A small maker sells aircraft kits from a catalogue to college media departments, survey teams and small film crews. They want a hexacopter that carries a small camcorder on a two-axis gimbal, so that one pilot can film roofs, fields and building sites. It is a middle-priced product: cost matters, but a shaky picture would end sales.

Customers assemble it with hand tools and repair it themselves, and a damaged arm must be replaceable without stripping the aircraft. It travels by car, so the legs and gimbal must come off quickly. The pilot must see from the ground which way it faces. It flies in dry weather at 0 to 40 °C and lands on dusty ground and wet grass, which must not reach the flight electronics. Customers already own four-cell chargers and other gimbals that hang on round rails.

| Need | Target or limit |
|---|---|
| Volume | 300 a year |
| Camera | up to 0.5 kg, 1/4-20 socket (ISO 1222) |
| Flying mass, with battery and camera | 4.8 kg |
| Supply; power in hover | 14.8 V; 670 W |
| Hover on one charge | 0.12 h |
| Diameter over turning propellers | at most 1,250 mm |
| Height on the ground | at most 620 mm |
| Camera roll | 30° each way |
| Camera tilt | 90° down to 30° up |
| Speed of both camera axes | at least 100°/s |
| Full thrust on each rotor mount | 20 N |
| Hard landing, whole aircraft | 160 N |
| Payload rails | two, 12 mm diameter, 55 mm between centres |
| Legs and gimbal off | within 1 minute |

**Design reasoning**

**What the air and the ground ask**

Three loads size the frame: 20 N up at each rotor, 160 N up through the skids, and my own allowance of 0.3 × 160 = 48 N of drag when a landing isn't vertical. The picture adds a stiffness requirement: the arms must not resonate at the rotors' hover speed.

**Six rotors inside 1,250 mm**

I put the motors on an 800 mm circle with 13 inch propellers. That gives 800 + 330 = 1,130 mm overall and 400 − 330 = 70 mm between tips. Fifteen-inch propellers on an 850 mm circle would also fit, at 1,231 mm, and save about 13 % of ideal hover power. But the gap falls to 44 mm, the arms sag 1.3 times as much, and the slower rotors come closer to the arms' own frequency. I keep 13 inch.

With a 0.5 kg camera I estimate 5.69 kg, or 9.3 N a rotor. At a thrust coefficient of 0.09 that takes about 5,100 rpm, and 20 N takes 7,500 rpm. Propeller torque is about 0.16 N m in hover and 0.35 N m at the top. The bought 700 rpm/V outrunner gives 0.25 N m continuously and 0.35 N m at peak, so hover needs no reducer. Full thrust leaves nothing in hand, and its torque is an estimate: I must measure it before release, and choose a stronger motor if this one falls short. The lower of its two ball bearings carries the thrust.

**Arms that stay still and come off singly**

Each boom is a 16 × 0.7 mm 6061-T6 tube. From the outer block's face to the motor is 270 mm, so the root sees 20 × 270 × 8 / 987 = 44 MPa, and the tip sags 1.9 mm. With about 0.21 kg at the tip the boom alone rings near 35 Hz, against 85 Hz for the rotors in hover. A 12 mm tube with the same wall would sag 2.5 times as much. A 16 mm carbon tube with a 1 mm wall would be stiffer, but weighs 28 g against 34 g, so six save only 40 g. Aluminium saws and drills without carbon dust.

The boom lies in two pairs of glass-nylon blocks, 80 mm apart, between two 1.2 mm aluminium plates. The outer pair carries 20 × 355 / 80 = 89 N. The inner bolts screw into a tapped bar under the hub, so they undo from above. To change an arm, the owner lifts the dome, pulls three motor plugs, draws the central bolt and its sleeve, and loosens the other bolts of its blocks. For the two side arms the flight controller's platform must come off too.

Orange sleeves and pods mark the two front arms. The sleeves are 28 mm across, so they show more colour than the bare tube.

**One soft joint for everything below**

The picture needs isolating from the rotors. Soft mounts for the gimbal alone would leave the battery on the hub. I hang legs, battery and gimbal together on four silicone dampers, because the extra mass lowers the suspension's frequency. The price is that landings pass through the dampers, at 160 / 4 = 40 N each when they are level.

The same joint is the quick release. An acetal shoe slides into a box between the dampers, two sprung arms latch it, and one M4 screw locks it. The latches' square barbs grip by 1.5 mm and are meant to hold even if the screw is forgotten, which is to be tested.

**Legs: strong downwards, softer fore and aft**

Each leg is two 1.2 mm plates held 40 mm apart by spacers and a web. A vertical landing puts 40 N on each plate, 78 mm outside its most stressed section, just beyond the outer top screw: 40 × 78 / 164 = 19 MPa. Drag is worse. I estimate 190 MPa in the legs and 300 MPa in the cross brackets, still to be tested. So the legs are 6061-T6 (yield 276 MPa) and the brackets 7075-T6 (503 MPa).

The skids are 7 × 0.6 mm tubes in pairs. If the front tips take the whole landing, each tube sees 40 × 162 × 3.5 / 62.3 = 364 MPa, which also demands 7075-T6.

**Rolling the camera about itself**

A roll shaft behind the camera would start about 70 mm behind its middle and hang 226 mm below the rails on one cantilever. I use an arch instead, whose centre is the roll axis, running between six pairs of flanged bearings below the rails. A 17 N spring at each pair takes up fore-and-aft play.

A 255-tooth sector and a 52-tooth pinion give 4.9 to 1. Rolling ±30° then uses 294° of a 300° servo. The servo gives 1 × 4.9 × 0.9 = 4.4 N m at stall, of which I count a third, 1.5 N m, as continuous. Yoke and camera, 1.05 kg and 20 mm out of balance, ask 0.21 N m. Speed is 750 / 4.9 = 153°/s. Gear backlash of 0.25 mm at 159 mm radius leaves 0.09° of play.

Tilt covers 120°, which at 4.8 to 1 is 576° of servo travel. So that servo turns freely and a potentiometer on the pivot closes the loop. The toothed belt gives 4.3 N m at stall and 156°/s; a 0.73 kg tray, 20 mm out of balance, asks 0.14 N m. A second bearing on the drive pivot keeps belt pull off the potentiometer. At stall the servo pulls the belt with 1 / 0.00955 = 105 N, and I expect it to jump near 100 N, so it may jump if the tray jams. The potentiometer still reads the true tilt afterwards.

**Power and wiring**

The battery is a 14.8 V, 10 Ah pack. Six motors at 26 A draw 156 A, within the pack's 250 A and the plugs' 200 A. The two main plugs are the isolator. The motor supply has no fuse, since a blown one would drop the aircraft. Motor leads run inside the booms, past nylon bushes, and up through grommets to plugs under the dome. The tilt servo's lead hangs in a loop that gives slack for the roll.

**Making 300 sets**

Blocks, motor clamps, pods and sleeves repeat 6 to 24 times in each aircraft, so they earn moulds, with draft and cored walls. Flat plates are routed from aluminium where they carry the frame and from phenolic for most others, which needs no tooling. The clear dome is formed from PETG sheet. The camera tray and its cheeks are laser cut and bent. Tubes are sawn, and drilled where they are pinned, the shoe and box milled, the axles turned. Motors, propellers, controllers, servos, bearings, dampers and screws are bought.

**Building and servicing**

The hub closes first, over booms and blocks, with the speed controllers already soldered to the power board. Dampers and box follow, then pods and motors, flight electronics, dome and guard. Legs, rails, battery tray and gimbal are built as a separate unit that slides in from behind. Propellers go on last, before the main plugs are joined. Collars on the rails let battery and gimbal be moved for balance.

**Check against the brief**

- Volume, 300 a year: met by the chosen processes. Price: not costed; moulds and bought parts must be priced before release.
- Camera, 0.5 kg on 1/4-20: met, asking 0.21 of 1.5 N m in roll and 0.14 of 1.4 N m in tilt; slots in the tray let it be balanced.
- Flying mass, 4.8 kg: missed. I estimate 5.69 kg with a 0.5 kg camera, and 5.54 kg with a 0.35 kg camcorder. No cheap change saves 0.89 kg: will the buyer accept 5.69 kg?
- Supply, 14.8 V: met, with four cells in series to suit the customers' chargers. Hover power, 670 W: probably missed because of the mass. Ideal power is 55.8^1.5 / √(2 × 1.2 × 0.513) = 376 W; at 50 % overall efficiency that is about 750 W. To be tested. Fifteen-inch propellers would need about 0.87 × 750 = 653 W, but also 0.35 × 15 / 13 = 0.40 N m at full thrust, so heavier motors. Six of 134 g, made 15 % heavier, add 0.12 kg and bring it to 653 × (5.81 / 5.69)^1.5 = 674 W, still just over the limit, and the efficiency is a guess. Will 750 W do for the buyer?
- Hover, 0.12 h: 0.8 × 148 Wh / 750 W = 0.16 h; to be tested.
- Diameter: met, 1,130 mm. Height: met, 552 mm.
- Roll and tilt ranges: met in flight, though roll leaves only 3° of servo travel at each end, so the pinion must be centred with care. On the ground the arch's tip touches at about 27° of roll, and with the camera tilted it is limited to about 12°. The gimbal must be switched on level. Longer legs would cure this but sway more.
- Camera speed: met, 153 and 156°/s without load, and about 5 % less with the camera 20 mm out of balance.
- Rotor thrust, 20 N: met by calculation in the boom, 44 MPa against a yield of 276 MPa; motor clamps and hub blocks to be tested.
- Landing, 160 N: to be tested. By calculation the leg plates hold a level landing and the skid tubes one on their front tips. But a tip landing also twists each leg fore and aft, with about 80 × 190 / 41 = 370 N up on one plate and down on the other, on top of the 40 N. It also puts up to 40 + 160 × 190 / 272 = 152 N on each front damper, which could break phenolic strips under them. The strips are therefore 6061-T6, about 30 g heavier. The plate above the dampers takes the same force in 2 mm phenolic, so it must be worked out along with the twisted legs. Tip landings and drag remain open.
- Rails: met, 12 mm at 55 mm.
- Removal within a minute: one screw, two latches and the plugs; to be tested.
- Arm replacement: met, with one bolt drawn, four loosened and three plugs pulled under the dome, and for the two side arms the platform taken off too. Visible heading: the front arms are orange, but how far off the pilot can tell them is to be tested.
- Dust and wet grass: missed for dust. The dome covers the flight electronics from above, but the hub is open below. The upper centre plate's openings must be shut, those round the leads with slit foam so that an arm still comes off, and a foam collar must fill the gap under the dome's ring and enclose the speed controllers' ends, four of which stick out 3 mm past it. The collar must also clear the screw heads there and let the satellite receiver's lead through. The controllers' temperature must then be tested. Wet grass and 0 to 40 °C: to be tested.
- Assembly with hand tools: met only if the maker solders the power board and presses in the studs, insert and bearings.
- Steady picture: to be tested. The gimbal may swing fore and aft near 7 Hz on its phenolic head plates and rail grommets. That is the weakest point for the picture, so I must work out the stiffness of both, and change the plates to aluminium if phenolic is too soft.

The model that follows still has the open hub. Next:

1. Work out the hub's foam and test the controllers' temperature with it, before release.
2. Work out the legs, the cross brackets and the plate above the dampers in a tip landing and under drag, and the gimbal's swing, before release.
3. Measure the propeller's torque at full thrust, and price moulds and bought parts, before release.
4. Put mass and hover power to the buyer; release waits for the answer.

design.py (build123d, millimetres) builds the pieces and their assembly, and ends with product, the parts list, where each made piece names the folder of its shop programs. Its other words: bodies: what moves as one, the first standing still; joins: how the copies of a body hold; joints: a tree, each at 0 in the pose drawn; stops: copies that meet at the end of a range; couples: gears, screws, belts and cables; springs: their two ends; cables: drawn only; order: each copy with the way it comes from, and how far; show: about six seconds of the product at work; yearly: how many are made in a year; spec: the ratings, loads, sizes and flows of such a product; drives: what moves each axis; tools: tool points with their payload; balances: it walks, flies, swims or balances. Part 1 of 4:

FILE: design.py
"""Camera hexacopter with a two-axis servo gimbal. The lens looks along -y."""

import math

from build123d import *


SHEET, PLATE = 2, 1.2  # laminate and the damper strips, and the aluminium of hub, legs and arches
M2, M3, M4 = 2, 3, 4
M3_CLEAR, M3_FREE, M4_CLEAR, COUNTERBORE_D = 3.2, 3.4, 4.3, 6
PITCH = {2: 0.4, 3: 0.5, 4: 0.7, 5: 0.8, 46: 0.75}
DRAFT, PIN_DRAFT, LEAD_IN = 1, 0.6, 0.3
WASHER_D, WASHER_T = 7, 0.5
RIB_FOOT_TAP, LEG_TAP, RAIL_BLOCK_TAP, BAR_TAP, AXLE_TAP, POST_TAP, POT_TAP, STOP_TAP = 7.5, 9.5, 8, 9, 7, 6.5, 5, 6  # depths of thread

# Booms, numbered anticlockwise from +x
MOTOR_R, BOOM_Z = 400, 407
BOOM_ANGLES = [60 * k for k in range(6)]
ORANGE, BLACK = (4, 5), (0, 1, 2, 3)
ANTICLOCKWISE, CLOCKWISE = (0, 2, 4), (1, 3, 5)
PROP_ANGLES = (75, 0, 0, 90, 0, 0)
BOOM_D, BOOM_WALL = 16, 0.7
BOOM_FROM, BOOM_TO = 33, 412  # both ends
BUSH_BORE, BUSH_L, BUSH_LIP = 12, 5, 1.5  # a nylon bush in each end keeps the leads off the cut edge; its tapered lip leads the boom through blocks and O-rings

# Hub
HUB_GAP, HUB_LUG_R, HUB_LUG_W, HUB_WAIST_R, HUB_EYE_D = 25, 131, 38, 110, 72
HUB_LOW, HUB_TOP = BOOM_Z - HUB_GAP / 2 - PLATE, BOOM_Z + HUB_GAP / 2 + PLATE
LEAD_HOLE_R, LEAD_GROMMET = 74, (19, 25, 31, 2)  # bore, hole, flange and lip
HUB_HOLES = [(LEAD_HOLE_R, 30, LEAD_GROMMET[1]), (92, 15, 20), (92, 45, 20), (63, 0, 20), (86, 0, 18), (108, 0, 18)]  # radius, angle, diameter
BLOCK_RS, BLOCK_W, BLOCK_T, BLOCK_BOLT_Y, CLAMP_GAP = (45, 125), 36, 10, 13, 0.5
BLOCK_WALL = 2.2  # cored from the back
PIP_AT, PIP_D, PIP_H, PIP_HOLE = (3, 16), 2, 1, 2.1  # pips locate each half block in its plate and on its mate
PIN_SLEEVE_D, PIN_SLEEVE_L, PIN_SLEEVE_HOLE = 4.5, 27, 4.6  # a nylon sleeve sheathes the central bolt and dowels plates, block and boom
NUT_BAR = (8, 5)  # one tapped bar under each inner block, so that a boom is freed from above with a key alone
PILLAR_X, PILLAR_Y, SPACER_D = 17, 104, 6

# Sleeves
SLEEVE_R, SLEEVE_L, SLEEVE_D, SLEEVE_WALL, SLEEVE_NOSE = 302, 146, 28, 1.2, 7
SLEEVE_BORE, SLEEVE_RIB_X, SLEEVE_PEG_X, SLEEVE_PEG_D, SLEEVE_PEG_HOLE = BOOM_D + 0.2, 36, 64, 2, 2.2
HOOK_XS, HOOK_L, HOOK_T, HOOK_Y, HOOK_ROOT_Z, HOOK_REACH, BARB, BARB_H = (-52, 19), 14, 1.1, 12.1, 7.5, 3.25, 0.7, 2.2
CATCH_L, CATCH_Z, CATCH_H = 17, 3, 3.5

# Motor pods, measured from the motor's axis and the boom's
POD_D, POD_WALL, POD_FLOOR, NOSE_X, NOSE_R, NOSE_HOLE_D = 48, 1.5, -12, 23, 9, 9
POD_RIM_IN, POD_RIM_OUT, POD_PLAY = 17, 23.5, 0.2
CLAMP_D, CLAMP_WALL, STUD_Y, STUD_BOSS_D, STUD_L = 43, 1.8, 17, 8, 40
CLAMP_VENT_W = 26  # the upper clamp opens toward the pod's nose: air in, water out
COLLAR_D, POD_WASHER = 7.4, (9, 0.8)  # the lower clamp's collars pass through the pod's floor, and the washers bear on them
CLAMP_SLEEVE_D, CLAMP_SLEEVE_HOLE, CLAMP_NIP = 5, 5.1, 0.3  # each nut springs the clamp on the boom by the nip, then tightens metal to metal on sleeve and disc
ORING_XS, ORING_CORD, ORING_GROOVE, PEG_X, PEG_D = (-12, 5), 1, (1.4, 0.8), 0.5, 3  # the O-rings pad the boom and seal nothing
DISC_D, DISC_T, DISC_Z, DISC_EYE_D, DISC_VENT_D, DISC_VENT_R = 44, 4, 15, 12, 8, 15
MOTOR_PCD = 25  # four M3, as on 35 mm outrunners

# Outrunner, measured from its base
MOTOR_Z = DISC_Z + DISC_T
MOTOR_D, MOTOR_FOOT_D, CAN_FROM, CAN_TO, BELL_TO, SEAT_Z, SHAFT_TO = 39, 33, 9, 30, 36, 44, 68
SHAFT_D, ADAPTER_D, ADAPTER_FLATS, DRIVE_PIN_X = 5, 24, 21, 6
STATOR_D, STACK_FROM, STACK_TO, MOTOR_TUBE_D, MOTOR_BEARING, MOTOR_BEARING_ZS = 32.4, 11, 27, 13, (11, 4), (4, 25)  # inside
PROP_HUB_D, PROP_HUB_H = 18, 9
BLADE = [(6, 11, 14, 6.5, 4.5), (14, 16, 24, 5, 5), (26, 30, 27, 3.8, 7.5), (38, 38, 25, 3.4, 8.5), (56, 36, 18, 3, 8.5), (80, 30, 13, 2.5, 8),
         (110, 24, 9.5, 2, 7.5), (140, 17, 7.5, 1.5, 7.5), (157, 11, 6.5, 1.1, 7.5), (165, 4, 6, 0.7, 7.5)]  # radius, chord, twist, thickness, height

# Electronics under the dome
ESC_R, ESC_SIZE, TIE_R, TIE_W, TIE_T = 81, (50, 26, 8), 75, 3.6, 1
TIE_SLOT = (TIE_W + 0.6, 2.5)
PHASE_SOCKET, PHASE_PITCH, PHASE_R = (4.4, 12), 6, 68  # sleeved 3.5 mm bullet sockets stand upright in the open ring between board and dome base
MAIN_LEAD_D, LEAD_TIE_Y, LEAD_TIE_SIZE = 6, -92.5, (12.4, 8.1)
STANDOFF_H, STACK_SPACER_H = 11, 12
DECK_Z = HUB_TOP + STANDOFF_H
BOARD_FLATS, BOARD_EAR_W, BOARD_T, STACK_R, STACK_ANGLES = 82, 11, 1.6, 50, (30, 150, 210, 330)  # the flats leave the inner block bolts open from above
ESC_PAD, ESC_PAD_HOLE, MAIN_PAD, MAIN_PAD_HOLE, RAIL_SOCKET = (36.5, 4), 3, (6.5, -25), 4.8, (6, 32)
BATTERY_VOLTS, MOTOR_PEAK_AMPS = 14.8, 26
PLATFORM_SIZE, PLATFORM_EAR_D, PLATFORM_Z = (124, 50), 11, DECK_Z + BOARD_T + STACK_SPACER_H
CONTROLLER_SIZE, CONTROLLER_X, TAPE_T = (72, 44, 15), 22, 2
RECEIVER_SIZE, RECEIVER_X, LINK_SIZE, LINK_X = (20, 40, 10), -29, (18, 40, 8), -51
PLUG_L, PLUG_GRIP, SOCKET_DEPTH = 12, 0.04, 5
SIGNAL_PLUG, POWER_PLUG = (8, 2.6, 0.7), (10.2, 5.2, 1.5)  # width, thickness and key: three-pin servo plug at 2.54 pitch; XT30
GPS_PLUG, TELEMETRY_PLUG, SUPPLY_PLUG = (8.8, 4.2, 1), (6.3, 4.2, 1), (7.3, 5.7, 1.5)  # JST-GH with six and with four pins; JST-XH with three
MOTOR_PORTS = [(20, 16, 90), (4, 16, 90), (-8, 16, 90), (-18, -16, 90), (-8, -16, 90), (4, -16, 90)]  # x, y and turn of each socket
SUPPLY_PORT, GIMBAL_PORT, GPS_PORT, RADIO_PORT, TELEMETRY_PORT = (-18, 16, 90), (-2, 16, 90), (-29, -9, 0), (-29, -2, 0), (-29, 8, 0)
CONTROLLER_PORTS = [*MOTOR_PORTS, GIMBAL_PORT, RADIO_PORT]
OTHER_PORTS = {GPS_PORT: GPS_PLUG, TELEMETRY_PORT: TELEMETRY_PLUG, SUPPLY_PORT: SUPPLY_PLUG}
RECEIVER_PORT, LINK_PORT, STABILISER_SUPPLY, STABILISER_PORTS = (0, -8, 0), (0, 8, 0), (12, 6, 0), [(13, -4, 0), (-13, 4, 0), (-13, -4, 0)]

# Dome and guard, measured from the top of the base ring
RING_D, RING_EYE_D, RING_LUG_R, RING_LUG_W, DOME_SCREW_R = 206, 170, 118, 26, 98
RING_TOP = DECK_Z + SHEET
DOME_FLANGE_D, DOME_FLANGE_T, DOME_WALL = 204, 1.25, 0.9
DOME_LINE = [(93.5, 0), (86.5, 26), (69.5, 52), (45, 73), (21, 84), (0, 87)]
RIB_OUTER, RIB_INNER = [(116, 0), (94, 61), (34, 106)], [(36, 92.5), (82, 56), (102.5, 0)]
RIB_GAP, RIB_END_R, RIB_SCREWS = 11, 8, [(108.5, 12.5), (85, 62), (26, 99)]
RIB_ANGLES = (0, 90, 180, 270)
RIB_FOOT = (11, 17)
CROWN_LOW, CROWN_TOP, CROWN_ARM_R, CROWN_SCREW_R = RIB_INNER[0][1], RIB_OUTER[2][1], 32, 14
CROWN_DISC_DS, GPS_D, GPS_H = (70, 50), 50, 8

# Dampers and quick release
ISOLATOR_SIZE, ISOLATOR_EYE_D, ISOLATOR_GAP = (160, 216), 112, 4
ISOLATOR_LOW = HUB_LOW - ISOLATOR_GAP - SHEET
DAMPER_X, DAMPER_Y, DAMPER_D, DAMPER_H = 65, 68, 22, 18
STRIP_TOP = ISOLATOR_LOW - DAMPER_H
STRIP_IN, STRIP_OUT, STRIP_L = 34, 79, 164
BOX_W, BOX_FRONT, BOX_BACK, BOX_H, BOX_LIP, BOX_WALL = 98, -76, 66, 13, 5.5, 6
SLOT_W, SLOT_H, SLIDE_PLAY, BOX_SCREW_X, BOX_SCREW_YS = 80, 10, 0.2, 44.5, (-58, 0, 59)
SHOE_BACK, SHOE_NECK_H, SHOE_SCREW_Y, SHOE_SEAT, LOCK_Z = 26, 5, 13, 4.5, 5
SHOE_RAMP, RAMP_ANGLE, INSERT_D, INSERT_L = 2.5, 30, 5, 8  # lead-in above and below the nose; brass insert for the screw
LATCH_X, LATCH_T, LATCH_END, LATCH_GRIP, LATCH_LAND, LATCH_PLAY = 37.5, 3, 84, 1.5, 2, 0.3  # two sprung arms hold the shoe in without its screw until both are pinched
LATCH_WINDOW = (42, 52)
GEAR_TOP = STRIP_TOP - SHOE_NECK_H

# Legs, in x and z
LEG_GAP, LEG_SPACER_D = 40, 8
LEG_SOLE = 10.5
LEG_HEAD = [(59, 345), (46, 352), (46, GEAR_TOP), (87, GEAR_TOP), (109, 350), (109, 347), (154, 302), (158.5, 302)]
LEG_OUTER = [(158.5, 302), (198, 234), (217.5, 140), (214.5, 72), (196.5, LEG_SOLE)]
LEG_INNER = [(176, LEG_SOLE), (189, 65), (191, 140), (169, 219), (125, 291), (93.5, 322), (59, 345)]
LEG_SPACERS, BRACKET_SPACERS, FOOT_SCREW = [(151.5, 286), (195, 200.5), (207, 106), (191, 29)], [(60, 356), (94, 342)], (187, 16)
WEB_AT, WEB_ANGLE, WEB_L, WEB_TAB, WEB_TAB_X = (181, 246), -63.5, 76, 10, 22
BRACKET_OUTLINE = [(84, GEAR_TOP), (104, 344), (95, 333), (62, 346), (46, 346), (38, 337)]
SKID_X, SKID_L, SKID_D, SKID_WALL, SKID_PITCH = 182, 380, 7, 0.6, 9
CAP_D, CAP_L, CAP_DEPTH = 10.5, 15, 9
SKID_Z, FOOT_BORE, CAP_BORE = CAP_D / 2, SKID_D + 0.1, SKID_D - 0.5
SKID_PIN_D, SKID_PIN_L, SKID_PIN_HOLE = 2, 18, 2.2  # ISO 8752 spring pin through the foot and both tubes
FOOT_L, FOOT_R, FOOT_TONGUE = 56, 5, [(194, 21.5), (181, 21.5)]

# Payload rails: 12 mm tube, the usual gimbal rail
RAIL_X, RAIL_Z, RAIL_D, RAIL_WALL, RAIL_FROM, RAIL_TO = 27.5, 350, 12, 0.5, -101, 96
RAIL_CHAMFER = 0.3
RAIL_BLOCK_W, RAIL_BLOCK_LOW, RAIL_SLIT, RAIL_CLAMP_Z, RAIL_BLOCK_SCREW = 18, 337, 2, 340.5, (5.5, 360.5)
RAIL_GROMMET = (11.8, 14, 16.5, 2)  # bore as moulded, hole, flange and lip
STOP_D, STOP_BORE, STOP_T, STOP_LUG, STOP_SLIT, STOP_BOLT_Y = 19, RAIL_D + 0.1, 8, (10, 17), 2.5, -13  # collars that keep battery and gimbal in their places on the rails

# Battery
BATTERY_SIZE, BATTERY_Y, BATTERY_TRAY_Z, PAD_T = (147, 50, 64), -77, 317, 4
HANGER_GAP, HANGER_OUTLINE, HANGER_SCREW = 38, [(42, 361), (50, 340), (50, 328)], (43.5, 333.5)
BAR_L, BAR_T, BAR_TOP, BAR_NOTCH, BAR_SCREW_X = 108, 8, 340.5, (77, 4), 46
BAR_Y = HANGER_GAP / 2 + SHEET + BAR_T / 2
STRAP_X, STRAP_W, STRAP_T = 30, 13, 1.2
BATTERY_SEAM_X = 62
BULLET_DS, BULLET_L = (8, 6.5), 28  # plus and minus

# Gimbal: roll stage, measured from the roll axis
GIMBAL_Y, ROLL_Z, ROLL_RANGE = 62, 124, 30
ARCH_R, ARCH_IN_R, ARCH_GAP, ARCH_TIP = 161, 123, 15, (143, -67)
ARCH_SCREW_R, ARCH_SCREW_ANGLES, ARCH_KNOT_R, ARCH_KNOT_ANGLES = 154.5, (13, 39.5, 60, 79), 129, (60,)
ARCH_WINDOW_RS = (131, 151)
ARCH_WINDOWS = [(4, 19, 36), (43, 57, 74)], [(-13, 0, 13), (26, 39, 53), (69, 80, 86)]  # from, apex, to: standing on the outer and the inner band
ARCH_SLIT = [(153, 12), (143, 2), (141, -42), (153, -14)]
MODULE, SECTOR_TEETH, PINION_TEETH, BACKLASH = 1.25, 255, 52, 0.25
SECTOR_T, SECTOR_IN_R, SECTOR_RIM_R, SECTOR_SPAN, SECTOR_TOOTH_COUNT = 5, 144, 157.6, 82, 49
SECTOR_SPACER_L = ARCH_GAP - SECTOR_T
PINION_T, PINION_Z, PINION_HOLES = 4, MODULE * (SECTOR_TEETH + PINION_TEETH) / 2, (20, 14)
BEARING = (5, 11, 5, 12.5)  # F685 flanged bearing: bore, outside, width, flange
BEARING_SEAT, TIGHT_JOURNAL, SLIP_JOURNAL, BEARING_NECK = BEARING[1] - 0.01, BEARING[0] + 0.005, BEARING[0] - 0.01, (6.8, 3)  # M7, k5 and g6: one ring of a bearing is tight, never both
ROLLER_PLAY, OUTER_ROLLER_ANGLES, INNER_ROLLER_ANGLE = 0.05, (32, 14), 20
ROLLER_SLOT = 1  # the outer rollers are set against the arch in slots
SPRING_WIRE, SPRING_D, SPRING_COILS, SPRING_FREE, SPRING_L = 0.8, 7, 3, 12.5, 9  # each presses a rear roller's flange on the yoke, and the yoke on the front one's, with 17 N
ROLLER_FLANGE_Y = ARCH_GAP / 2 + PLATE + 1
HEAD_FRONT, HEAD_BACK = ROLLER_FLANGE_Y + BEARING_NECK[1], ROLLER_FLANGE_Y + SPRING_L
ROLL_STOP_L, ROLL_STOP_ANGLE = 12, 31.7  # two posts behind the yoke meet the rear head plate just past the range
HEAD_OUTLINE = [(39, 237), (44, 195), (82, 192), (99, 174), (99, 136), (88, 129), (72, 132), (56, 112), (48, 101), (33, 101), (27, 120)]
HEAD_WINDOW = [(51, 180), (77, 181), (88, 168), (84, 152), (64, 145), (51, 150)]
STABILISER_SIZE, STABILISER_Z = (40, 28, 10), 150

# Standard servo: 40 x 20 case, 25-tooth spline
SERVO_L, SERVO_W, SERVO_UP, SERVO_DOWN, SERVO_AXIS = 40.4, 20, 10, 26.7, 10.1
EARS_L, EAR_T, EAR_PITCH, EAR_HOLE = 54.5, 2.5, (49.5, 10), 4.4
SPLINE_D, COLLAR_TOP, SPLINE_TOP, HORN_D, HORN_TOP, HORN_PCD = 5.9, 11.6, 15.4, 20, 16.6, 14
SERVO_MID = SERVO_AXIS - SERVO_L / 2
EAR_HOLES = [(SERVO_MID + u * EAR_PITCH[0] / 2, v * EAR_PITCH[1] / 2) for u in (-1, 1) for v in (-1, 1)]
SERVO_FIT = (0.3, 0.1)  # the roll servo's case is piloted in the head plate, which sets the centres of the gears

# Gimbal: tilt stage, measured from the tilt axis
TILT_DROP, TILT_DOWN, TILT_UP = 32, 90, 30
TILT_Z = ROLL_Z - TILT_DROP
PIVOT_BLOCK, PIVOT_BLOCK_SCREW_Z = (16, 42), 17
THREAD_RELIEF = 2  # the block's threads begin this deep, so that its screws have a length to stretch behind the thin arches
OUTBOARD_Z = PIVOT_BLOCK[0] - BEARING[2] - 0.5  # a second bearing in the right block takes the moment of the belt's pull
PIVOT_X, PIVOT_FLANGE, PIVOT_SCREW_Z = 113, (24, 6), 7.5
PILOT_D, SPIGOT_D, SPIGOT_PLAY, WHEEL_SCREW_ANGLE, WHEEL_SCREW_SEAT = 3.1, 6, 0.04, 30, 9  # the pivots' pilots enter the cheeks, and the wheel sits on a spigot with screws of its own
TILT_STOP_R, BLOCK_STOP_R, TILT_OVERRUN = 9.2, 12.2, 5  # a screw head on the drive pivot meets two on its block, just past the range
POT_SIZE, POT_SHAFT_D, POT_FLAT, POT_SCREW_Z, POT_GRIP = (14, 5), 4, 1.5, 10, 0.02  # hollow-shaft potentiometer, tight on a 4 mm D shaft
BELT_PITCH, BELT_W, BELT_TEETH, BELT_BACK, BELT_LAND = 3, 6, 110, 0.8, 0.38  # HTD 3M
WHEEL_TEETH, PULLEY_TEETH, BELT_CENTRES = 96, 20, 68.07
GROOVE_D, GROOVE_DEPTH = 2, 1.15
WHEEL_R, PULLEY_R = (n * BELT_PITCH / (2 * math.pi) for n in (WHEEL_TEETH, PULLEY_TEETH))
BELT_X, WHEEL_T, WHEEL_HUB_D, WHEEL_HOLES = 106, 8, 24, (27.5, 22)
TILT_SERVO_Y, TILT_SERVO_X = -24, 126.6
TILT_SERVO_Z = math.sqrt(BELT_CENTRES**2 - TILT_SERVO_Y**2)
POST_L, POST_H, POST_SCREW_X, POST_SLOT = 18, 8, 13, 2
POST_DEPTH = SERVO_W / 2 - TILT_SERVO_Y - ARCH_GAP / 2 - PLATE
POST_ZS = [TILT_SERVO_Z + SERVO_MID + u * EAR_PITCH[0] / 2 for u in (-1, 1)]
TRAY_X, TRAY_SIZE, TRAY_T, TRAY_LIP, TRAY_TOP = -8, (202, 100), 1.5, 10, -39
TRAY_SLOTS, TRAY_SLOT_W, TRAY_ROWS, TRAY_ROW_PITCH = [(-58, 48), (0, 56), (58, 48)], 6.6, 5, 14  # middle and length; each takes the camera screw, to trim the roll
CHEEK_T, CHEEK_W, CHEEK_TOP_W, CHEEK_TOP, CHEEK_FOOT, CHEEK_SHOULDER, BEND_R = 2, 90, 28, 56, 20, 14, 2
CHEEK_STEPS, CHEEK_SCREW = range(-2, 7), (12, 32)  # a row of holes sets the tray's height, alike on both sides
CHEEK_WINDOW = [(8, -26), (33, -26), (8, 36)]
CHEEK_LOW = TRAY_TOP - TRAY_T - CHEEK_T
CHEEK_X = TRAY_SIZE[0] / 2 + BEND_R + CHEEK_T
LENS_Z, LENS_D, LENS_Y, TRIPOD_D = 51, 52, -68, 6.35  # 1/4-20 tripod socket
FILTER_D, FILTER_L = 46, 4  # M46 x 0.75 filter thread

LOW = (Align.CENTER, Align.CENTER, Align.MIN)
HIGH = (Align.CENTER, Align.CENTER, Align.MAX)
SIDES = (-1, 1)


def polar(radius, angle):
    return radius * math.cos(math.radians(angle)), radius * math.sin(math.radians(angle))


def from_top(radius, angle):
    return polar(radius, 90 - angle)


def both_sides(points):
    """An outline from its right half."""
    return [*points, *[(-x, y) for x, y in reversed(points)]]


def corners(x, y):
    return [(u * x, v * y) for u in SIDES for v in SIDES]


def rounded_outline(points, radius):
    with BuildSketch() as outline:
        with BuildLine():
            Polyline(*points, close=True)
        make_face()
        fillet(outline.vertices(), radius)
    face = outline.face()
    return face if face.normal_at().Z > 0 else -face


def tapped(d, depth):
    """A blind tapped hole, down from z = 0, with the tap drill running on."""
    with BuildPart() as hole:
        Cylinder(d / 2, depth, align=HIGH)
        Cylinder((d - PITCH[d]) / 2, depth + 2 * PITCH[d], align=HIGH)
    return hole.part


def cored_hole(height, d=M3_CLEAR):
    """A moulded hole that widens from z = 0 upward."""
    with BuildPart() as pin:
        with BuildSketch():
            Circle(d / 2)
        extrude(amount=height, taper=-PIN_DRAFT)
    return pin.part


def lead_ins(d, length):
    """The chamfers at both mouths of a bore along z, centred on the origin."""
    with BuildPart() as chamfers:
        with Locations(Pos(0, 0, length / 2), Pos(0, 0, -length / 2) * Rot(180, 0, 0)):
            Cone(d / 2 - LEAD_IN, d / 2 + LEAD_IN, 2 * LEAD_IN, align=HIGH)
    return chamfers.part


def aim(point, way):
    """At a point, with z along way."""
    return Location(Plane(origin=point, z_dir=way))


def tube(d, wall, length):
    with BuildPart() as stock:
        Cylinder(d / 2, length, align=LOW)
        Cylinder(d / 2 - wall, length, align=LOW, mode=Mode.SUBTRACT)
    return stock.part


# ---- Hub and booms

STACK_POINTS = [polar(STACK_R, a) for a in STACK_ANGLES]
DOME_POINTS = [polar(DOME_SCREW_R, a + 30) for a in BOOM_ANGLES]
PILLAR_POINTS = corners(PILLAR_X, PILLAR_Y)


def on_boom(k, x, y=0):
    """The place in plan of a point x along boom k and y beside it."""
    point = Vector(x, y).rotate(Axis.Z, BOOM_ANGLES[k])
    return point.X, point.Y


ISOLATOR_BOLTS = [(1, -1), (2, 1), (4, -1), (5, 1)]  # boom and side of the outer block bolts that carry the isolator
LONG_BOLT_POINTS = [on_boom(k, BLOCK_RS[1], s * BLOCK_BOLT_Y) for k, s in ISOLATOR_BOLTS]
OUTER_BOLT_POINTS = [on_boom(k, BLOCK_RS[1], s * BLOCK_BOLT_Y) for k in range(6) for s in SIDES if (k, s) not in ISOLATOR_BOLTS]
BOLT_POINTS = [*OUTER_BOLT_POINTS, *[on_boom(k, BLOCK_RS[0], s * BLOCK_BOLT_Y) for k in range(6) for s in SIDES]]
PIN_POINTS = [on_boom(k, BLOCK_RS[0]) for k in range(6)]
PIP_POINTS = [on_boom(k, r + PIP_AT[0], s * PIP_AT[1]) for k in range(6) for r in BLOCK_RS for s in SIDES]


def make_centre_plate():
    with BuildPart() as plate:
        with BuildSketch() as outline:
            with BuildLine():
                for k in range(6):
                    Line(on_boom(k, HUB_LUG_R, -HUB_LUG_W / 2), on_boom(k, HUB_LUG_R, HUB_LUG_W / 2))
                    ThreePointArc(on_boom(k, HUB_LUG_R, HUB_LUG_W / 2), polar(HUB_WAIST_R, BOOM_ANGLES[k] + 30), on_boom((k + 1) % 6, HUB_LUG_R, -HUB_LUG_W / 2))
            make_face()
            fillet(outline.vertices(), 3)
            Circle(HUB_EYE_D / 2, mode=Mode.SUBTRACT)
            for radius, angle, d in HUB_HOLES:
                with PolarLocations(radius, 6, angle):
                    Circle(d / 2, mode=Mode.SUBTRACT)
            with PolarLocations(TIE_R, 6), Locations(*[(0, s * (ESC_SIZE[1] + TIE_T) / 2) for s in SIDES]):
                SlotOverall(*TIE_SLOT, mode=Mode.SUBTRACT)  # for the cable ties
            with Locations(*[(s * (LEAD_TIE_SIZE[0] + TIE_T) / 2, LEAD_TIE_Y) for s in SIDES]):
                SlotOverall(*TIE_SLOT, rotation=90, mode=Mode.SUBTRACT)
        extrude(amount=PLATE)
        with Locations(*BOLT_POINTS, *LONG_BOLT_POINTS, *PILLAR_POINTS, *DOME_POINTS, *STACK_POINTS):
            Hole(M3_CLEAR / 2)
        with Locations(*PIN_POINTS):
            Hole(PIN_SLEEVE_HOLE / 2)
        with Locations(*PIP_POINTS):
            Hole(PIP_HOLE / 2)
    return plate.part


def block_pockets():
    with BuildPart() as pockets:
        with BuildSketch(Plane.XY.offset(HUB_GAP / 2)):
            with Locations((0, -6.6), (0, 6.6)):
                RectangleRounded(BLOCK_T - 2 * BLOCK_WALL, 5.6, 1)
        extrude(amount=-7, taper=DRAFT)
        Cylinder(BOOM_D / 2 + BLOCK_WALL, BLOCK_T, rotation=(0, 90, 0), mode=Mode.SUBTRACT)
    return pockets.part


def pip(d, height):
    with BuildPart() as peg:
        with BuildSketch():
            Circle(d / 2)
        extrude(amount=height, taper=2 * DRAFT)
    return peg.part


def block_socket():
    """Takes the pip of the other half."""
    return Pos(PIP_AT[0], -PIP_AT[1], CLAMP_GAP / 2) * pip(PIP_HOLE, PIP_H + CLAMP_GAP)


def make_boom_block():
    """Half a block; the boom's axis is x."""
    with BuildPart() as block:
        with BuildSketch(Plane.XY.offset(CLAMP_GAP / 2)):
            RectangleRounded(BLOCK_T, BLOCK_W, 2)
        extrude(amount=(HUB_GAP - CLAMP_GAP) / 2, taper=DRAFT)
        Cylinder(BOOM_D / 2, BLOCK_T + 2, rotation=(0, 90, 0), mode=Mode.SUBTRACT)
        add(block_pockets(), mode=Mode.SUBTRACT)
        with Locations(*[(0, s * BLOCK_BOLT_Y) for s in SIDES]):
            add(cored_hole(HUB_GAP / 2), mode=Mode.SUBTRACT)
        add(cored_hole(HUB_GAP / 2, PIN_SLEEVE_HOLE), mode=Mode.SUBTRACT)
        with Locations(*[(PIP_AT[0], s * PIP_AT[1], HUB_GAP / 2) for s in SIDES]):
            add(pip(PIP_D, PIP_H))
        with Locations(Pos(*PIP_AT, CLAMP_GAP / 2) * Rot(180, 0, 0)):
            add(pip(PIP_D, PIP_H + CLAMP_GAP))
        add(block_socket(), mode=Mode.SUBTRACT)
    return block.part


def make_nut_bar():
    with BuildPart() as bar:
        Box(NUT_BAR[0], BLOCK_W, NUT_BAR[1], align=HIGH)
        with GridLocations(0, BLOCK_BOLT_Y, 1, 3):
            Hole(M3 / 2)
    return bar.part


def make_boom_bush():
    """The boom's end is z = 0."""
    bore, seat, lip = BUSH_BORE / 2, BOOM_D / 2 - BOOM_WALL + 0.04, BOOM_D / 2 - 0.1
    return turned([(bore, -BUSH_L), (seat - 0.4, -BUSH_L), (seat, 1 - BUSH_L), (seat, 0), (lip, 0), (lip - 0.7, BUSH_LIP), (bore + 0.6, BUSH_LIP), (bore, BUSH_LIP - 0.6)])


def make_boom():
    """Along x, from the hub's centre."""
    with BuildPart() as boom:
        with BuildSketch(Plane.YZ.offset(BOOM_FROM)):
            Circle(BOOM_D / 2)
            Circle(BOOM_D / 2 - BOOM_WALL, mode=Mode.SUBTRACT)
        extrude(amount=BOOM_TO - BOOM_FROM)
        with Locations((BLOCK_RS[0], 0)):
            Cylinder(PIN_SLEEVE_HOLE / 2, 2 * BOOM_D, mode=Mode.SUBTRACT)  # the central bolt's sleeve
        with Locations((MOTOR_R + PEG_X, 0)):
            Cylinder(M3_CLEAR / 2, BOOM_D, align=LOW, mode=Mode.SUBTRACT)  # the motor clamp's peg
        with Locations((SLEEVE_R + SLEEVE_PEG_X, 0)):
            Cylinder(SLEEVE_PEG_HOLE / 2, 2 * BOOM_D, mode=Mode.SUBTRACT)  # the sleeve's pegs
    return boom.part


def sleeve_body(wall=0):
    """The upper half of the sleeve, or with wall the room in it."""
    half, radius = SLEEVE_L / 2 - wall, SLEEVE_D / 2 - wall
    with BuildPart() as body:
        with BuildSketch():
            with BuildLine():
                Line((-half, 0), (half, 0))
                for s in SIDES:
                    Line((s * half, 0), (s * half, radius - 4))
                    TangentArc((s * (SLEEVE_L / 2 - SLEEVE_NOSE), radius), (s * half, radius - 4), tangent=(s, 0))
                Line((SLEEVE_NOSE - SLEEVE_L / 2, radius), (SLEEVE_L / 2 - SLEEVE_NOSE, radius))
            make_face()
        revolve(axis=Axis.X)
        with BuildSketch():
            Rectangle(2 * half, 2 * SLEEVE_D)
        extrude(amount=SLEEVE_D, taper=DRAFT, mode=Mode.INTERSECT)
    return body.part


def sleeve_hook():
    inner, tip = HOOK_Y - HOOK_T, -HOOK_REACH - BARB_H
    with BuildPart() as hook:
        with BuildSketch(Plane.YZ):
            with BuildLine():
                Polyline((inner - 0.2, HOOK_ROOT_Z), (inner, tip), (HOOK_Y - 0.5, tip), (HOOK_Y + BARB, -HOOK_REACH - 0.4), (HOOK_Y + BARB, -HOOK_REACH),
                         (HOOK_Y, -HOOK_REACH), (HOOK_Y, 0), (HOOK_Y + 1.2, 0), (HOOK_Y + 0.6, 4), close=True)
            make_face()
        extrude(amount=HOOK_L, both=True)
        with BuildSketch(Plane.XY.offset(HOOK_ROOT_Z)):
            Rectangle(HOOK_L, 2 * SLEEVE_D)
        extrude(amount=tip - HOOK_ROOT_Z, taper=DRAFT, mode=Mode.INTERSECT)
    return hook.part


def make_sleeve_half():
    """Two alike snap together: the hooks of each enter the catches of the other."""
    with BuildPart() as half:
        with BuildSketch(Plane.XY.offset(SLEEVE_D / 2)):
            with Locations((-SLEEVE_RIB_X, 0), (SLEEVE_RIB_X, 0)):
                Rectangle(SLEEVE_WALL, SLEEVE_D + 2)
        extrude(amount=-SLEEVE_D / 2, taper=PIN_DRAFT)
        add(sleeve_body(SLEEVE_WALL), mode=Mode.INTERSECT)
        add(sleeve_body() - sleeve_body(SLEEVE_WALL))
        Cylinder(SLEEVE_BORE / 2, SLEEVE_L + 2, rotation=(0, 90, 0), mode=Mode.SUBTRACT)
        with BuildSketch(Plane.XY.offset(SLEEVE_D / 2 - SLEEVE_WALL / 2)):
            with Locations((SLEEVE_PEG_X, 0)):
                Circle(SLEEVE_PEG_D / 2 + 0.1)
        extrude(amount=(BOOM_D - SLEEVE_D + SLEEVE_WALL) / 2 - BOOM_WALL, taper=DRAFT)
        with PolarLocations(0, 2), Locations(*[(x, 0) for x in HOOK_XS]):
            add(sleeve_hook())
        with PolarLocations(0, 2), Locations(*[(-x, SLEEVE_D / 2, CATCH_Z) for x in HOOK_XS]):
            Box(CATCH_L, 8, CATCH_H, align=LOW, mode=Mode.SUBTRACT)
    return half.part


def pod_body(wall=0):
    """The pod's drop-shaped outside, or with wall the room in it; not yet cut at the rim."""
    radius, nose = POD_D / 2 - wall, NOSE_R - wall
    lean = math.degrees(math.acos((POD_D / 2 - NOSE_R) / NOSE_X))
    (ax, ay), (bx, by) = polar(radius, lean), polar(nose, lean)
    with BuildPart() as body:
        with BuildSketch(Plane.XY.offset(POD_FLOOR + wall)):
            with BuildLine():
                ThreePointArc((ax, ay), (-radius, 0), (ax, -ay))
                Line((ax, -ay), (NOSE_X + bx, -by))
                ThreePointArc((NOSE_X + bx, -by), (NOSE_X + nose, 0), (NOSE_X + bx, by))
                Line((NOSE_X + bx, by), (ax, ay))
            make_face()
        extrude(amount=POD_RIM_OUT - POD_FLOOR + 2, taper=-0.6)
        fillet(body.edges().group_by(Axis.Z)[0], 0.6 if wall else 1.5)
    return body.part


POD_RIM = Plane(origin=(-POD_D / 2, 0, POD_RIM_IN), x_dir=(0, 1, 0), z_dir=(POD_RIM_IN - POD_RIM_OUT, 0, POD_D / 2 + NOSE_X + NOSE_R))


def make_pod():
    with BuildPart() as pod:
        add(pod_body())
        add(pod_body(POD_WALL), mode=Mode.SUBTRACT)
        split(bisect_by=POD_RIM, keep=Keep.BOTTOM)
        with Locations((-POD_D / 2, 0)):
            Cylinder(BOOM_D / 2 + POD_PLAY, 10, rotation=(0, 90, 0), mode=Mode.SUBTRACT)
        with Locations((0, -STUD_Y), (0, STUD_Y)):
            Hole(COLLAR_D / 2 + POD_PLAY / 2)
        with Locations((NOSE_X + 1, 0)):
            Hole(NOSE_HOLE_D / 2)  # drain and air inlet
    return pod.part


def clamp_room(height, vented):
    """What is cored out of the back of a motor clamp."""
    with BuildPart() as room:
        with BuildSketch(Plane.XY.offset(CLAMP_GAP / 2 + CLAMP_WALL)):
            Circle(CLAMP_D / 2 - CLAMP_WALL - 0.4)
            with Locations((0, -STUD_Y - 2), (0, STUD_Y + 2)):
                SlotCenterToCenter(4, STUD_BOSS_D + 0.4, rotation=90, mode=Mode.SUBTRACT)
        extrude(amount=height - CLAMP_GAP / 2 - CLAMP_WALL, taper=-DRAFT)
        if vented:
            with BuildSketch(Plane.XY.offset(CLAMP_GAP / 2 + CLAMP_WALL)):
                Rectangle(CLAMP_D / 2 + 2, CLAMP_VENT_W, align=(Align.MIN, Align.CENTER))
            extrude(amount=height - CLAMP_GAP / 2 - CLAMP_WALL, taper=-DRAFT)
        Cylinder(BOOM_D / 2 + CLAMP_WALL + 0.2, 2 * CLAMP_D, rotation=(0, 90, 0), mode=Mode.SUBTRACT)
    return room.part


LOWER_CLAMP_H, CLAMP_SLEEVE_L = -POD_FLOOR - POD_WALL, DISC_Z - POD_FLOOR - CLAMP_NIP


def motor_clamp(height, upper):
    with BuildPart() as clamp:
        with BuildSketch(Plane.XY.offset(height)):
            Circle(CLAMP_D / 2)
        extrude(amount=CLAMP_GAP / 2 - height, taper=DRAFT)
        add(clamp_room(height, vented=upper), mode=Mode.SUBTRACT)
        Cylinder(BOOM_D / 2, CLAMP_D + 2, rotation=(0, 90, 0), mode=Mode.SUBTRACT)
        with Locations(*[(x, 0) for x in ORING_XS]):
            Cylinder(BOOM_D / 2 + ORING_GROOVE[1], ORING_GROOVE[0], rotation=(0, 90, 0), mode=Mode.SUBTRACT)
        if upper:
            with Locations((PEG_X, 0, BOOM_D / 2 - BOOM_WALL - 0.5)):
                Cylinder(PEG_D / 2, 2, align=LOW)
        else:
            with Locations((0, -STUD_Y, height), (0, STUD_Y, height)):
                add(pip(COLLAR_D, POD_WALL))
        with Locations((0, -STUD_Y), (0, STUD_Y)):
            add(cored_hole(height + POD_WALL, CLAMP_SLEEVE_HOLE), mode=Mode.SUBTRACT)
    return clamp.part


def make_lower_clamp():
    return motor_clamp(LOWER_CLAMP_H, upper=False)


def make_upper_clamp():
    return motor_clamp(DISC_Z, upper=True)


def make_clamp_sleeve():
    return tube(CLAMP_SLEEVE_D, (CLAMP_SLEEVE_D - M3_CLEAR) / 2, CLAMP_SLEEVE_L)


MOTOR_POINTS = [polar(MOTOR_PCD / 2, 45 + 90 * k) for k in range(4)]


def make_motor_disc():
    with BuildPart() as disc:
        Cylinder(DISC_D / 2, DISC_T, align=LOW)
        Hole(DISC_EYE_D / 2)
        with PolarLocations(DISC_VENT_R, 2):
            Hole(DISC_VENT_D / 2)
        with Locations(*MOTOR_POINTS):
            Hole(M3_CLEAR / 2)
        with Locations((0, -STUD_Y), (0, STUD_Y)):
            Hole(M3 / 2)  # the studs clinch here, their heads flush
    return disc.part


# ---- Outrunner and propeller (bought)


def turned(points):
    """A solid of revolution about z from radii and heights."""
    with BuildPart() as solid:
        with BuildSketch(Plane.XZ):
            with BuildLine():
                Polyline(*points, close=True)
            make_face()
        revolve(axis=Axis.Z)
    return solid.part


def make_motor_base():
    rim, seat = MOTOR_D / 2 - 0.3, MOTOR_BEARING[0] / 2
    low, high = MOTOR_BEARING_ZS[0] + MOTOR_BEARING[1], MOTOR_BEARING_ZS[1]
    with BuildPart() as base:
        add(turned([(seat, 0), (MOTOR_FOOT_D / 2, 0), (rim, 4), (rim, CAN_FROM - 0.5), (rim - 1.2, CAN_FROM - 0.5), (rim - 1.2, 5), (MOTOR_TUBE_D / 2, 5), (MOTOR_TUBE_D / 2, high + MOTOR_BEARING[1]),
                    (seat, high + MOTOR_BEARING[1]), (seat, high), (seat - 1, high), (seat - 1, low), (seat, low)]))
        with Locations(*MOTOR_POINTS):
            Cylinder(M3 / 2, 5, align=LOW, mode=Mode.SUBTRACT)
        with PolarLocations(13, 2):
            Cylinder(2.5, 5, align=LOW, mode=Mode.SUBTRACT)  # air inlets
    return base.part


def make_motor_stator():
    with BuildPart() as stator:
        with BuildSketch(Plane.XY.offset(STACK_FROM)):
            Circle(STATOR_D / 2)
            Circle(STATOR_D / 2 - 1.2, mode=Mode.SUBTRACT)
            with PolarLocations(STATOR_D / 2, 12, 15):
                Rectangle(4, 1.6, mode=Mode.SUBTRACT)  # slots between the twelve teeth
            Circle(MOTOR_TUBE_D / 2 + 3)
            Circle(MOTOR_TUBE_D / 2, mode=Mode.SUBTRACT)
        extrude(amount=STACK_TO - STACK_FROM)
        with PolarLocations(STATOR_D / 2 - 3.9, 12), Locations((0, 0, (STACK_FROM + STACK_TO) / 2)):
            Box(6.2, 4.4, STACK_TO - STACK_FROM + 5)  # coils
    return stator.part


def make_motor_bearing():
    return tube(MOTOR_BEARING[0], (MOTOR_BEARING[0] - SHAFT_D) / 2, MOTOR_BEARING[1])


def make_motor_can():
    with BuildPart() as can:
        with Locations((0, 0, CAN_FROM)):
            add(tube(MOTOR_D, 1.2, CAN_TO - CAN_FROM))
        with PolarLocations(STATOR_D / 2 + 1.4, 14), Locations((0, 0, STACK_FROM)):
            Box(2.2, 5.6, STACK_TO - STACK_FROM, align=LOW)  # magnets
    return can.part


def make_motor_bell():
    with BuildPart() as bell:
        add(turned([(SHAFT_D / 2, CAN_TO), (5, CAN_TO), (5, BELL_TO - 2), (ADAPTER_D / 2, BELL_TO - 2), (MOTOR_D / 2 - 2.5, CAN_TO), (MOTOR_D / 2, CAN_TO), (MOTOR_D / 2, CAN_TO + 0.8), (ADAPTER_D / 2 + 1, BELL_TO), (SHAFT_D / 2, BELL_TO)]))
        with PolarLocations(15, 6, 30):
            Cylinder(2.2, 2 * BELL_TO + 2, mode=Mode.SUBTRACT)  # air outlets
    return bell.part


def make_motor_shaft():
    """Shaft with its collar below and the propeller adapter above."""
    r = SHAFT_D / 2
    with BuildPart() as shaft:
        add(turned([(0, 0.5), (4, 0.5), (4, MOTOR_BEARING_ZS[0] - 0.1), (r - 0.02, MOTOR_BEARING_ZS[0] - 0.1), (r - 0.02, CAN_TO - 0.9), (r, CAN_TO - 0.9), (r, BELL_TO), (ADAPTER_D / 2, BELL_TO), (ADAPTER_D / 2, BELL_TO + 3),
                    (ADAPTER_D / 2 - 2, SEAT_Z), (r, SEAT_Z), (r, SHAFT_TO - 0.5), (r - 0.5, SHAFT_TO), (0, SHAFT_TO)]))
        with PolarLocations(ADAPTER_FLATS / 2, 2, 60), Locations((0, 0, BELL_TO + 1)):
            Box(ADAPTER_D, ADAPTER_D, SEAT_Z, align=(Align.MIN, Align.CENTER, Align.MIN), mode=Mode.SUBTRACT)  # spanner flats
        with PolarLocations(DRIVE_PIN_X, 2, 90), Locations((0, 0, SEAT_Z)):
            Cylinder(1, 2, align=LOW)  # drive pins
    return shaft.part


def make_ccw_propeller():
    with BuildPart() as blade:
        for radius, chord, twist, thick, height in BLADE:
            with BuildSketch(Plane.YZ.offset(radius)):
                with Locations(Location((0, height), twist)):
                    with BuildLine() as foil:
                        Spline((chord / 2, 0), (0.2 * chord, 0.55 * thick), (-0.2 * chord, 0.42 * thick), (-chord / 2, 0))
                        Spline((-chord / 2, 0), (-0.2 * chord, -0.25 * thick), (0.2 * chord, -0.42 * thick), (chord / 2, 0))
                    add(Face(foil.wire()))
        loft()
    with BuildPart() as propeller:
        Cylinder(PROP_HUB_D / 2, PROP_HUB_H, align=LOW)
        with PolarLocations(0, 2):
            add(blade.part)
        Hole(SHAFT_D / 2 + 0.05)
        with PolarLocations(DRIVE_PIN_X, 2, 90):
            Cylinder(1.05, 2.5, align=LOW, mode=Mode.SUBTRACT)
    return propeller.part


def make_cw_propeller():
    return mirror(make_ccw_propeller(), Plane.XZ)


# ---- Electronics


ESC_PAD_POINTS = [on_boom(k, ESC_PAD[0], s * ESC_PAD[1]) for k in range(6) for s in (1, -1)]  # plus, then minus


def board_outline():
    with BuildSketch() as outline:
        RegularPolygon(BOARD_FLATS / 2, 6, major_radius=False, rotation=30)
        for angle in STACK_ANGLES[:2]:
            SlotCenterToCenter(2 * STACK_R, BOARD_EAR_W, rotation=angle)
        fillet(outline.vertices().filter_by(lambda v: math.hypot(v.X, v.Y) < STACK_R), 3)
    return outline.sketch


def make_power_board():
    with BuildPart() as board:
        extrude(board_outline(), amount=BOARD_T)
        with Locations(*STACK_POINTS):
            Hole(M3_CLEAR / 2)
        with Locations(*[(s * MAIN_PAD[0], MAIN_PAD[1]) for s in SIDES]):
            Hole(MAIN_PAD_HOLE / 2)
        with Locations(*ESC_PAD_POINTS):
            Hole(ESC_PAD_HOLE / 2)
    return board.part


def make_platform():
    with BuildPart() as platform:
        with BuildSketch() as outline:
            RectangleRounded(*PLATFORM_SIZE, 6)
            with Locations(*STACK_POINTS):
                Circle(PLATFORM_EAR_D / 2)  # the screws lie beside the units
            fillet(outline.vertices().filter_by(lambda v: min(math.dist((v.X, v.Y), p) for p in STACK_POINTS) < PLATFORM_EAR_D), 3)
        extrude(amount=SHEET)
        with Locations(*STACK_POINTS):
            Hole(M3_CLEAR / 2)
    return platform.part


def keyed_plug(kind, less=0):
    """Two cut corners key it."""
    width, thickness, key = kind
    with BuildPart() as plug:
        with BuildSketch() as outline:
            Rectangle(width - less, thickness - less)
            chamfer(outline.vertices().group_by(Axis.Y)[0], key)
        extrude(amount=PLUG_L)
    return plug.part


def socket(size, port):
    """The floor of a socket in the lid of a cased unit."""
    x, y, turn = port
    return Pos(x, y, TAPE_T + size[2] - SOCKET_DEPTH) * Rot(0, 0, turn)


def cased_unit(size, tape, ports, others):
    """A boxed board on its pad of foam tape. Its ports take servo plugs; others gives the plug of each further socket."""
    with BuildPart() as unit:
        Box(*tape, TAPE_T, align=LOW)
        with BuildSketch(Plane.XY.offset(TAPE_T)):
            RectangleRounded(size[0], size[1], min(size[:2]) / 7)
        extrude(amount=size[2])
        chamfer(unit.edges().group_by(Axis.Z)[-1], 1)
        for port, kind in (dict.fromkeys(ports, SIGNAL_PLUG) | others).items():
            with Locations(socket(size, port)):
                add(keyed_plug(kind, PLUG_GRIP), mode=Mode.SUBTRACT)
    return unit.part

def make_flight_controller():
    return cased_unit(CONTROLLER_SIZE, (56, 26), CONTROLLER_PORTS, OTHER_PORTS)


def make_receiver():
    return cased_unit(RECEIVER_SIZE, (16, 26), [RECEIVER_PORT], {})


def make_data_link():
    return cased_unit(LINK_SIZE, (14, 26), [], {LINK_PORT: TELEMETRY_PLUG})


def make_stabiliser():
    return cased_unit(STABILISER_SIZE, (34, 22), STABILISER_PORTS, {STABILISER_SUPPLY: POWER_PLUG})


def make_gps():
    with BuildPart() as gps:
        Cylinder(10, TAPE_T, align=LOW)  # hook-and-loop pad
        with Locations((0, 0, TAPE_T)):
            Cylinder(GPS_D / 2, GPS_H, align=LOW)
        fillet(gps.edges().group_by(Axis.Z)[-1], 4)
    return gps.part


def make_speed_controller():
    length, width, height = ESC_SIZE
    with BuildPart() as esc:
        with BuildSketch(Plane.YZ):
            with Locations((0, height / 2)):
                RectangleRounded(width, height, 2)
        extrude(amount=length / 2, both=True)
        with Locations((length / 2, 0, height / 2)):
            Box(20, 3, height, mode=Mode.SUBTRACT)  # between its two capacitors
        with Locations(*[(PHASE_R - ESC_R, k * PHASE_PITCH, height) for k in (-1, 0, 1)]):
            Cylinder(PHASE_SOCKET[0] / 2, PHASE_SOCKET[1], align=LOW)
    return esc.part


def cable_tie(width, above):
    """Drawn shut round a plate under z = 0 and what lies on it."""
    height = above + PLATE
    with BuildPart() as tie:
        with BuildSketch(Plane.YZ):
            with Locations((0, height / 2 - PLATE)):
                RectangleRounded(width + 2 * TIE_T, height + 2 * TIE_T, 1.5)
                Rectangle(width, height, mode=Mode.SUBTRACT)
        extrude(amount=TIE_W / 2, both=True)
        with Locations((0, width / 2 - 3.5, above)):
            Box(5, 5, 3.5, align=LOW)
    return tie.part


def make_cable_tie():
    return cable_tie(*ESC_SIZE[1:])


def make_lead_tie():
    return cable_tie(*LEAD_TIE_SIZE)


def grommet(panel, bore, hole, flange, lip):
    """Its panel lies about z = 0."""
    half, edge = panel / 2 + lip, 0.4 * lip
    side = [(hole / 2, panel / 2), (flange / 2, panel / 2), (flange / 2, half - edge), (flange / 2 - edge, half), (bore / 2 + edge / 2, half), (bore / 2, half - edge / 2)]
    return turned([*side, *[(r, -z) for r, z in reversed(side)]])


def make_lead_grommet():
    return grommet(PLATE, *LEAD_GROMMET)


# ---- Dome and guard

FOOT_POINTS = [polar(RIB_SCREWS[0][0], a) for a in RIB_ANGLES]


def make_base_ring():
    with BuildPart() as ring:
        with BuildSketch() as outline:
            Circle(RING_D / 2)
            with PolarLocations(0, 2, 0, 180):
                Rectangle(2 * RING_LUG_R, RING_LUG_W)
            fillet([v for v in outline.vertices() if min(abs(v.X), abs(v.Y)) > 1], 5)
            Circle(RING_EYE_D / 2, mode=Mode.SUBTRACT)
        extrude(amount=SHEET)
        with Locations(*DOME_POINTS, *FOOT_POINTS):
            Hole(M3_CLEAR / 2)
    return ring.part


def dome_body(wall=0):
    with BuildPart() as body:
        with BuildSketch(Plane.XZ):
            with BuildLine():
                line = [(r * (1 - wall / DOME_LINE[0][0]), z * (1 - wall / DOME_LINE[-1][1])) for r, z in DOME_LINE]
                Spline(*line, tangents=((-0.1, 1), (-1, 0)))
                Polyline(line[-1], (0, 0), line[0])
            make_face()
        revolve(axis=Axis.Z)
    return body.part


def make_dome():
    with BuildPart() as dome:
        add(dome_body())
        Cylinder(DOME_FLANGE_D / 2, DOME_FLANGE_T, align=LOW)
        fillet(dome.faces().filter_by(Plane.XY).sort_by(Axis.Z)[1].inner_wires()[0].edges(), 1.2)
        add(dome_body(DOME_WALL), mode=Mode.SUBTRACT)
        with Locations(*DOME_POINTS):
            Cylinder(M3_CLEAR / 2, 4, mode=Mode.SUBTRACT)
    return dome.part


def make_guard_rib():
    with BuildPart() as rib:
        with BuildSketch():
            with BuildLine():
                ThreePointArc(*RIB_OUTER)
                Polyline(RIB_OUTER[-1], (RIB_END_R, CROWN_TOP), (RIB_END_R, CROWN_LOW), RIB_INNER[0])
                ThreePointArc(*RIB_INNER)
                Line(RIB_INNER[-1], RIB_OUTER[0])
            make_face()
        extrude(amount=SHEET, dir=(0, 0, 1))
        with Locations(*RIB_SCREWS):
            Hole(M3_CLEAR / 2)
    return rib.part


def make_rib_foot():
    with BuildPart() as foot:
        Box(RIB_FOOT[0], RIB_GAP, RIB_FOOT[1], align=LOW)
        with Locations(aim((0, 0, RIB_SCREWS[0][1]), (0, 1, 0))):
            Hole(M3_CLEAR / 2)
        with Locations(Rot(180, 0, 0)):
            add(tapped(M3, RIB_FOOT_TAP), mode=Mode.SUBTRACT)
    return foot.part


def make_crown_hub():
    height = CROWN_TOP - CROWN_LOW
    with BuildPart() as hub:
        with BuildSketch() as cross:
            with PolarLocations(0, 2, 0, 180):
                Rectangle(2 * CROWN_ARM_R, RIB_GAP)
            fillet(cross.vertices(), 2.2)
        extrude(amount=height)
        Hole(4)
        with PolarLocations(CROWN_SCREW_R, 4):
            Hole(M3 / 2)
        for angle in RIB_ANGLES:
            with Locations(aim((*polar(RIB_SCREWS[2][0], angle), RIB_SCREWS[2][1] - CROWN_LOW), polar(1, angle + 90))):
                Cylinder(M3_CLEAR / 2, RIB_GAP + 2, mode=Mode.SUBTRACT)
    return hub.part


def crown_disc(d):
    with BuildPart() as disc:
        Cylinder(d / 2, SHEET, align=LOW)
        with PolarLocations(CROWN_SCREW_R, 2):
            Hole(M3_CLEAR / 2)
    return disc.part


def make_lower_crown_disc():
    return crown_disc(CROWN_DISC_DS[0])


def make_upper_crown_disc():
    return crown_disc(CROWN_DISC_DS[1])


# ---- Dampers and quick release

DAMPER_POINTS = corners(DAMPER_X, DAMPER_Y)
BOX_POINTS = [(s * BOX_SCREW_X, y) for s in SIDES for y in BOX_SCREW_YS]
SHOE_POINTS = corners(RAIL_X, SHOE_SCREW_Y)
SHOE_FRONT = BOX_FRONT + BOX_WALL


def make_isolator_plate():
    with BuildPart() as plate:
        with BuildSketch():
            RectangleRounded(*ISOLATOR_SIZE, 6)
            with Locations(*[(s * (ISOLATOR_SIZE[0] / 2 + 60), 0) for s in SIDES]):
                Circle(72, mode=Mode.SUBTRACT)  # waist
            Circle(ISOLATOR_EYE_D / 2, mode=Mode.SUBTRACT)
            with Locations((0, -80), (0, 80)):
                SlotOverall(92, 28, mode=Mode.SUBTRACT)  # way for the gimbal's leads
        extrude(amount=SHEET)
        with Locations(*LONG_BOLT_POINTS, *PILLAR_POINTS):
            Hole(M3_CLEAR / 2)
        with Locations(*DAMPER_POINTS):
            Hole(M4_CLEAR / 2)
    return plate.part


def make_damper():
    r, h = DAMPER_D / 2, DAMPER_H
    with BuildPart() as damper:
        add(turned([(0, 0), (r, 0), (r, 3), (r - 1.5, 5), (r - 1.5, 6.5), (r, 8), (r, h - 8), (r - 1.5, h - 6.5), (r - 1.5, h - 5), (r, h - 3), (r, h), (0, h)]))
        with Locations(Pos(0, 0, h), Rot(180, 0, 0)):
            Cylinder(M4 / 2, 7, align=HIGH, mode=Mode.SUBTRACT)
    return damper.part


def make_damper_strip():
    """The right one; turned over it is the left. Its inner edge is the lip on which the shoe slides."""
    half, wide = STRIP_L / 2, BOX_W / 2 + 0.5
    with BuildPart() as strip:
        with BuildSketch():
            add(rounded_outline([(STRIP_IN, SHOE_FRONT + 0.5), (wide, SHOE_FRONT + 0.5), (wide, -half), (STRIP_OUT, -half), (STRIP_OUT, half), (wide, half), (STRIP_IN, BOX_BACK)], 1.5))
            with Locations((DAMPER_X, 0)):
                SlotOverall(100, 14, rotation=90, mode=Mode.SUBTRACT)
        extrude(amount=SHEET)
        with Locations(*[(BOX_SCREW_X, y) for y in BOX_SCREW_YS]):
            Hole(M3_CLEAR / 2)
        with Locations((DAMPER_X, -DAMPER_Y), (DAMPER_X, DAMPER_Y)):
            Hole(M4_CLEAR / 2)
    return strip.part


def make_release_box():
    """Stands on the strips at z = 0; open below and behind."""
    with BuildPart() as box:
        with Locations((0, (BOX_FRONT + BOX_BACK) / 2)):
            Box(BOX_W, BOX_BACK - BOX_FRONT, BOX_H, align=LOW)
        with Locations((0, BOX_FRONT + BOX_WALL / 2)):
            Box(BOX_W, BOX_WALL, BOX_LIP, align=HIGH)
        with BuildSketch():
            with Locations((0, SHOE_FRONT)):
                RectangleRounded(SLOT_W, 150, 4.5, align=(Align.CENTER, Align.MIN))
            with Locations((0, sum(LATCH_WINDOW) / 2)):
                Rectangle(BOX_W, LATCH_WINDOW[1] - LATCH_WINDOW[0])
        extrude(amount=SLOT_H, mode=Mode.SUBTRACT)
        with BuildSketch():
            with Locations((0, (SHOE_FRONT + BOX_BACK) / 2)):
                RectangleRounded(64, BOX_BACK - SHOE_FRONT - 22, 8)
        extrude(amount=BOX_H, mode=Mode.SUBTRACT)
        with Locations(*BOX_POINTS):
            Hole(M3 / 2)
        with Locations(aim((0, BOX_FRONT, LOCK_Z), (0, -1, 0))):
            Cylinder(M4_CLEAR / 2, BOX_WALL, align=HIGH, mode=Mode.SUBTRACT)
    return box.part


def shoe_outline():
    """The head, with a latch arm trailing from each rear corner. A barb's back is square, so no pull frees it."""
    half, inner, tip, catch = SLOT_W / 2 - SLIDE_PLAY, LATCH_X - LATCH_T, SLOT_W / 2 + LATCH_GRIP, LATCH_WINDOW[1] - LATCH_PLAY
    ramp = (tip - LATCH_X) / math.tan(math.radians(RAMP_ANGLE))
    hollow = [(LATCH_X, SHOE_BACK), (LATCH_X, catch - LATCH_LAND - ramp), (LATCH_X, catch), (inner, SHOE_BACK)]
    side = [(half, SHOE_FRONT), (half, SHOE_BACK - 6), *hollow[:2], (tip, catch - LATCH_LAND), (tip, catch), hollow[2], (LATCH_X, LATCH_END), (inner, LATCH_END), hollow[3]]
    with BuildSketch() as outline:
        Polygon(*both_sides(side), align=None)
        fillet(outline.vertices().filter_by(lambda v: any(math.dist((abs(v.X), v.Y), p) < 0.01 for p in hollow)), 2.1)
        fillet(outline.vertices().group_by(Axis.Y)[0], 6)
        fillet(outline.vertices().group_by(Axis.Y)[-1], 1)
    return outline.sketch


def shoe_blank():
    with BuildPart() as shoe:
        extrude(shoe_outline(), amount=SLOT_H - SLIDE_PLAY, dir=(0, 0, 1))
        with BuildSketch():
            RectangleRounded(2 * (STRIP_IN - SLIDE_PLAY), 2 * SHOE_BACK - 8, 4)
        extrude(amount=-SHOE_NECK_H)
        with BuildSketch(Plane.XY.offset(-SHOE_NECK_H)):
            RectangleRounded(40, 32, 5)
            with Locations((0, -41)):
                RectangleRounded(64, 28, 5)
        extrude(amount=SLOT_H + SHOE_NECK_H, mode=Mode.SUBTRACT)
        with Locations(*[(x, y, SLOT_H - SLIDE_PLAY) for x, y in SHOE_POINTS]):
            CounterBoreHole(M3_CLEAR / 2, COUNTERBORE_D / 2, SLOT_H - SLIDE_PLAY - SHOE_SEAT)
    return shoe.part


def make_release_shoe():
    """Its head lies on the strips at z = 0; its neck hangs between them."""
    rise = SHOE_RAMP * math.tan(math.radians(RAMP_ANGLE))
    with BuildPart() as shoe:
        add(shoe_blank())
        for z, inward in ((0, rise), (SLOT_H - SLIDE_PLAY, -rise)):
            with BuildSketch(Plane.YZ):
                Polygon((SHOE_FRONT, z), (SHOE_FRONT + SHOE_RAMP, z), (SHOE_FRONT, z + inward), align=None)
            extrude(amount=SLOT_W / 2, both=True, mode=Mode.SUBTRACT)
        with Locations(aim((0, SHOE_FRONT, LOCK_Z), (0, -1, 0))):
            Cylinder(INSERT_D / 2, 2 * INSERT_L, align=HIGH, mode=Mode.SUBTRACT)
    return shoe.part


# ---- Undercarriage

BRACKET_GAP = LEG_GAP - 2 * PLATE
BRACKET_POINTS = [(u * RAIL_X + v * RAIL_BLOCK_SCREW[0], RAIL_BLOCK_SCREW[1]) for u in SIDES for v in SIDES]
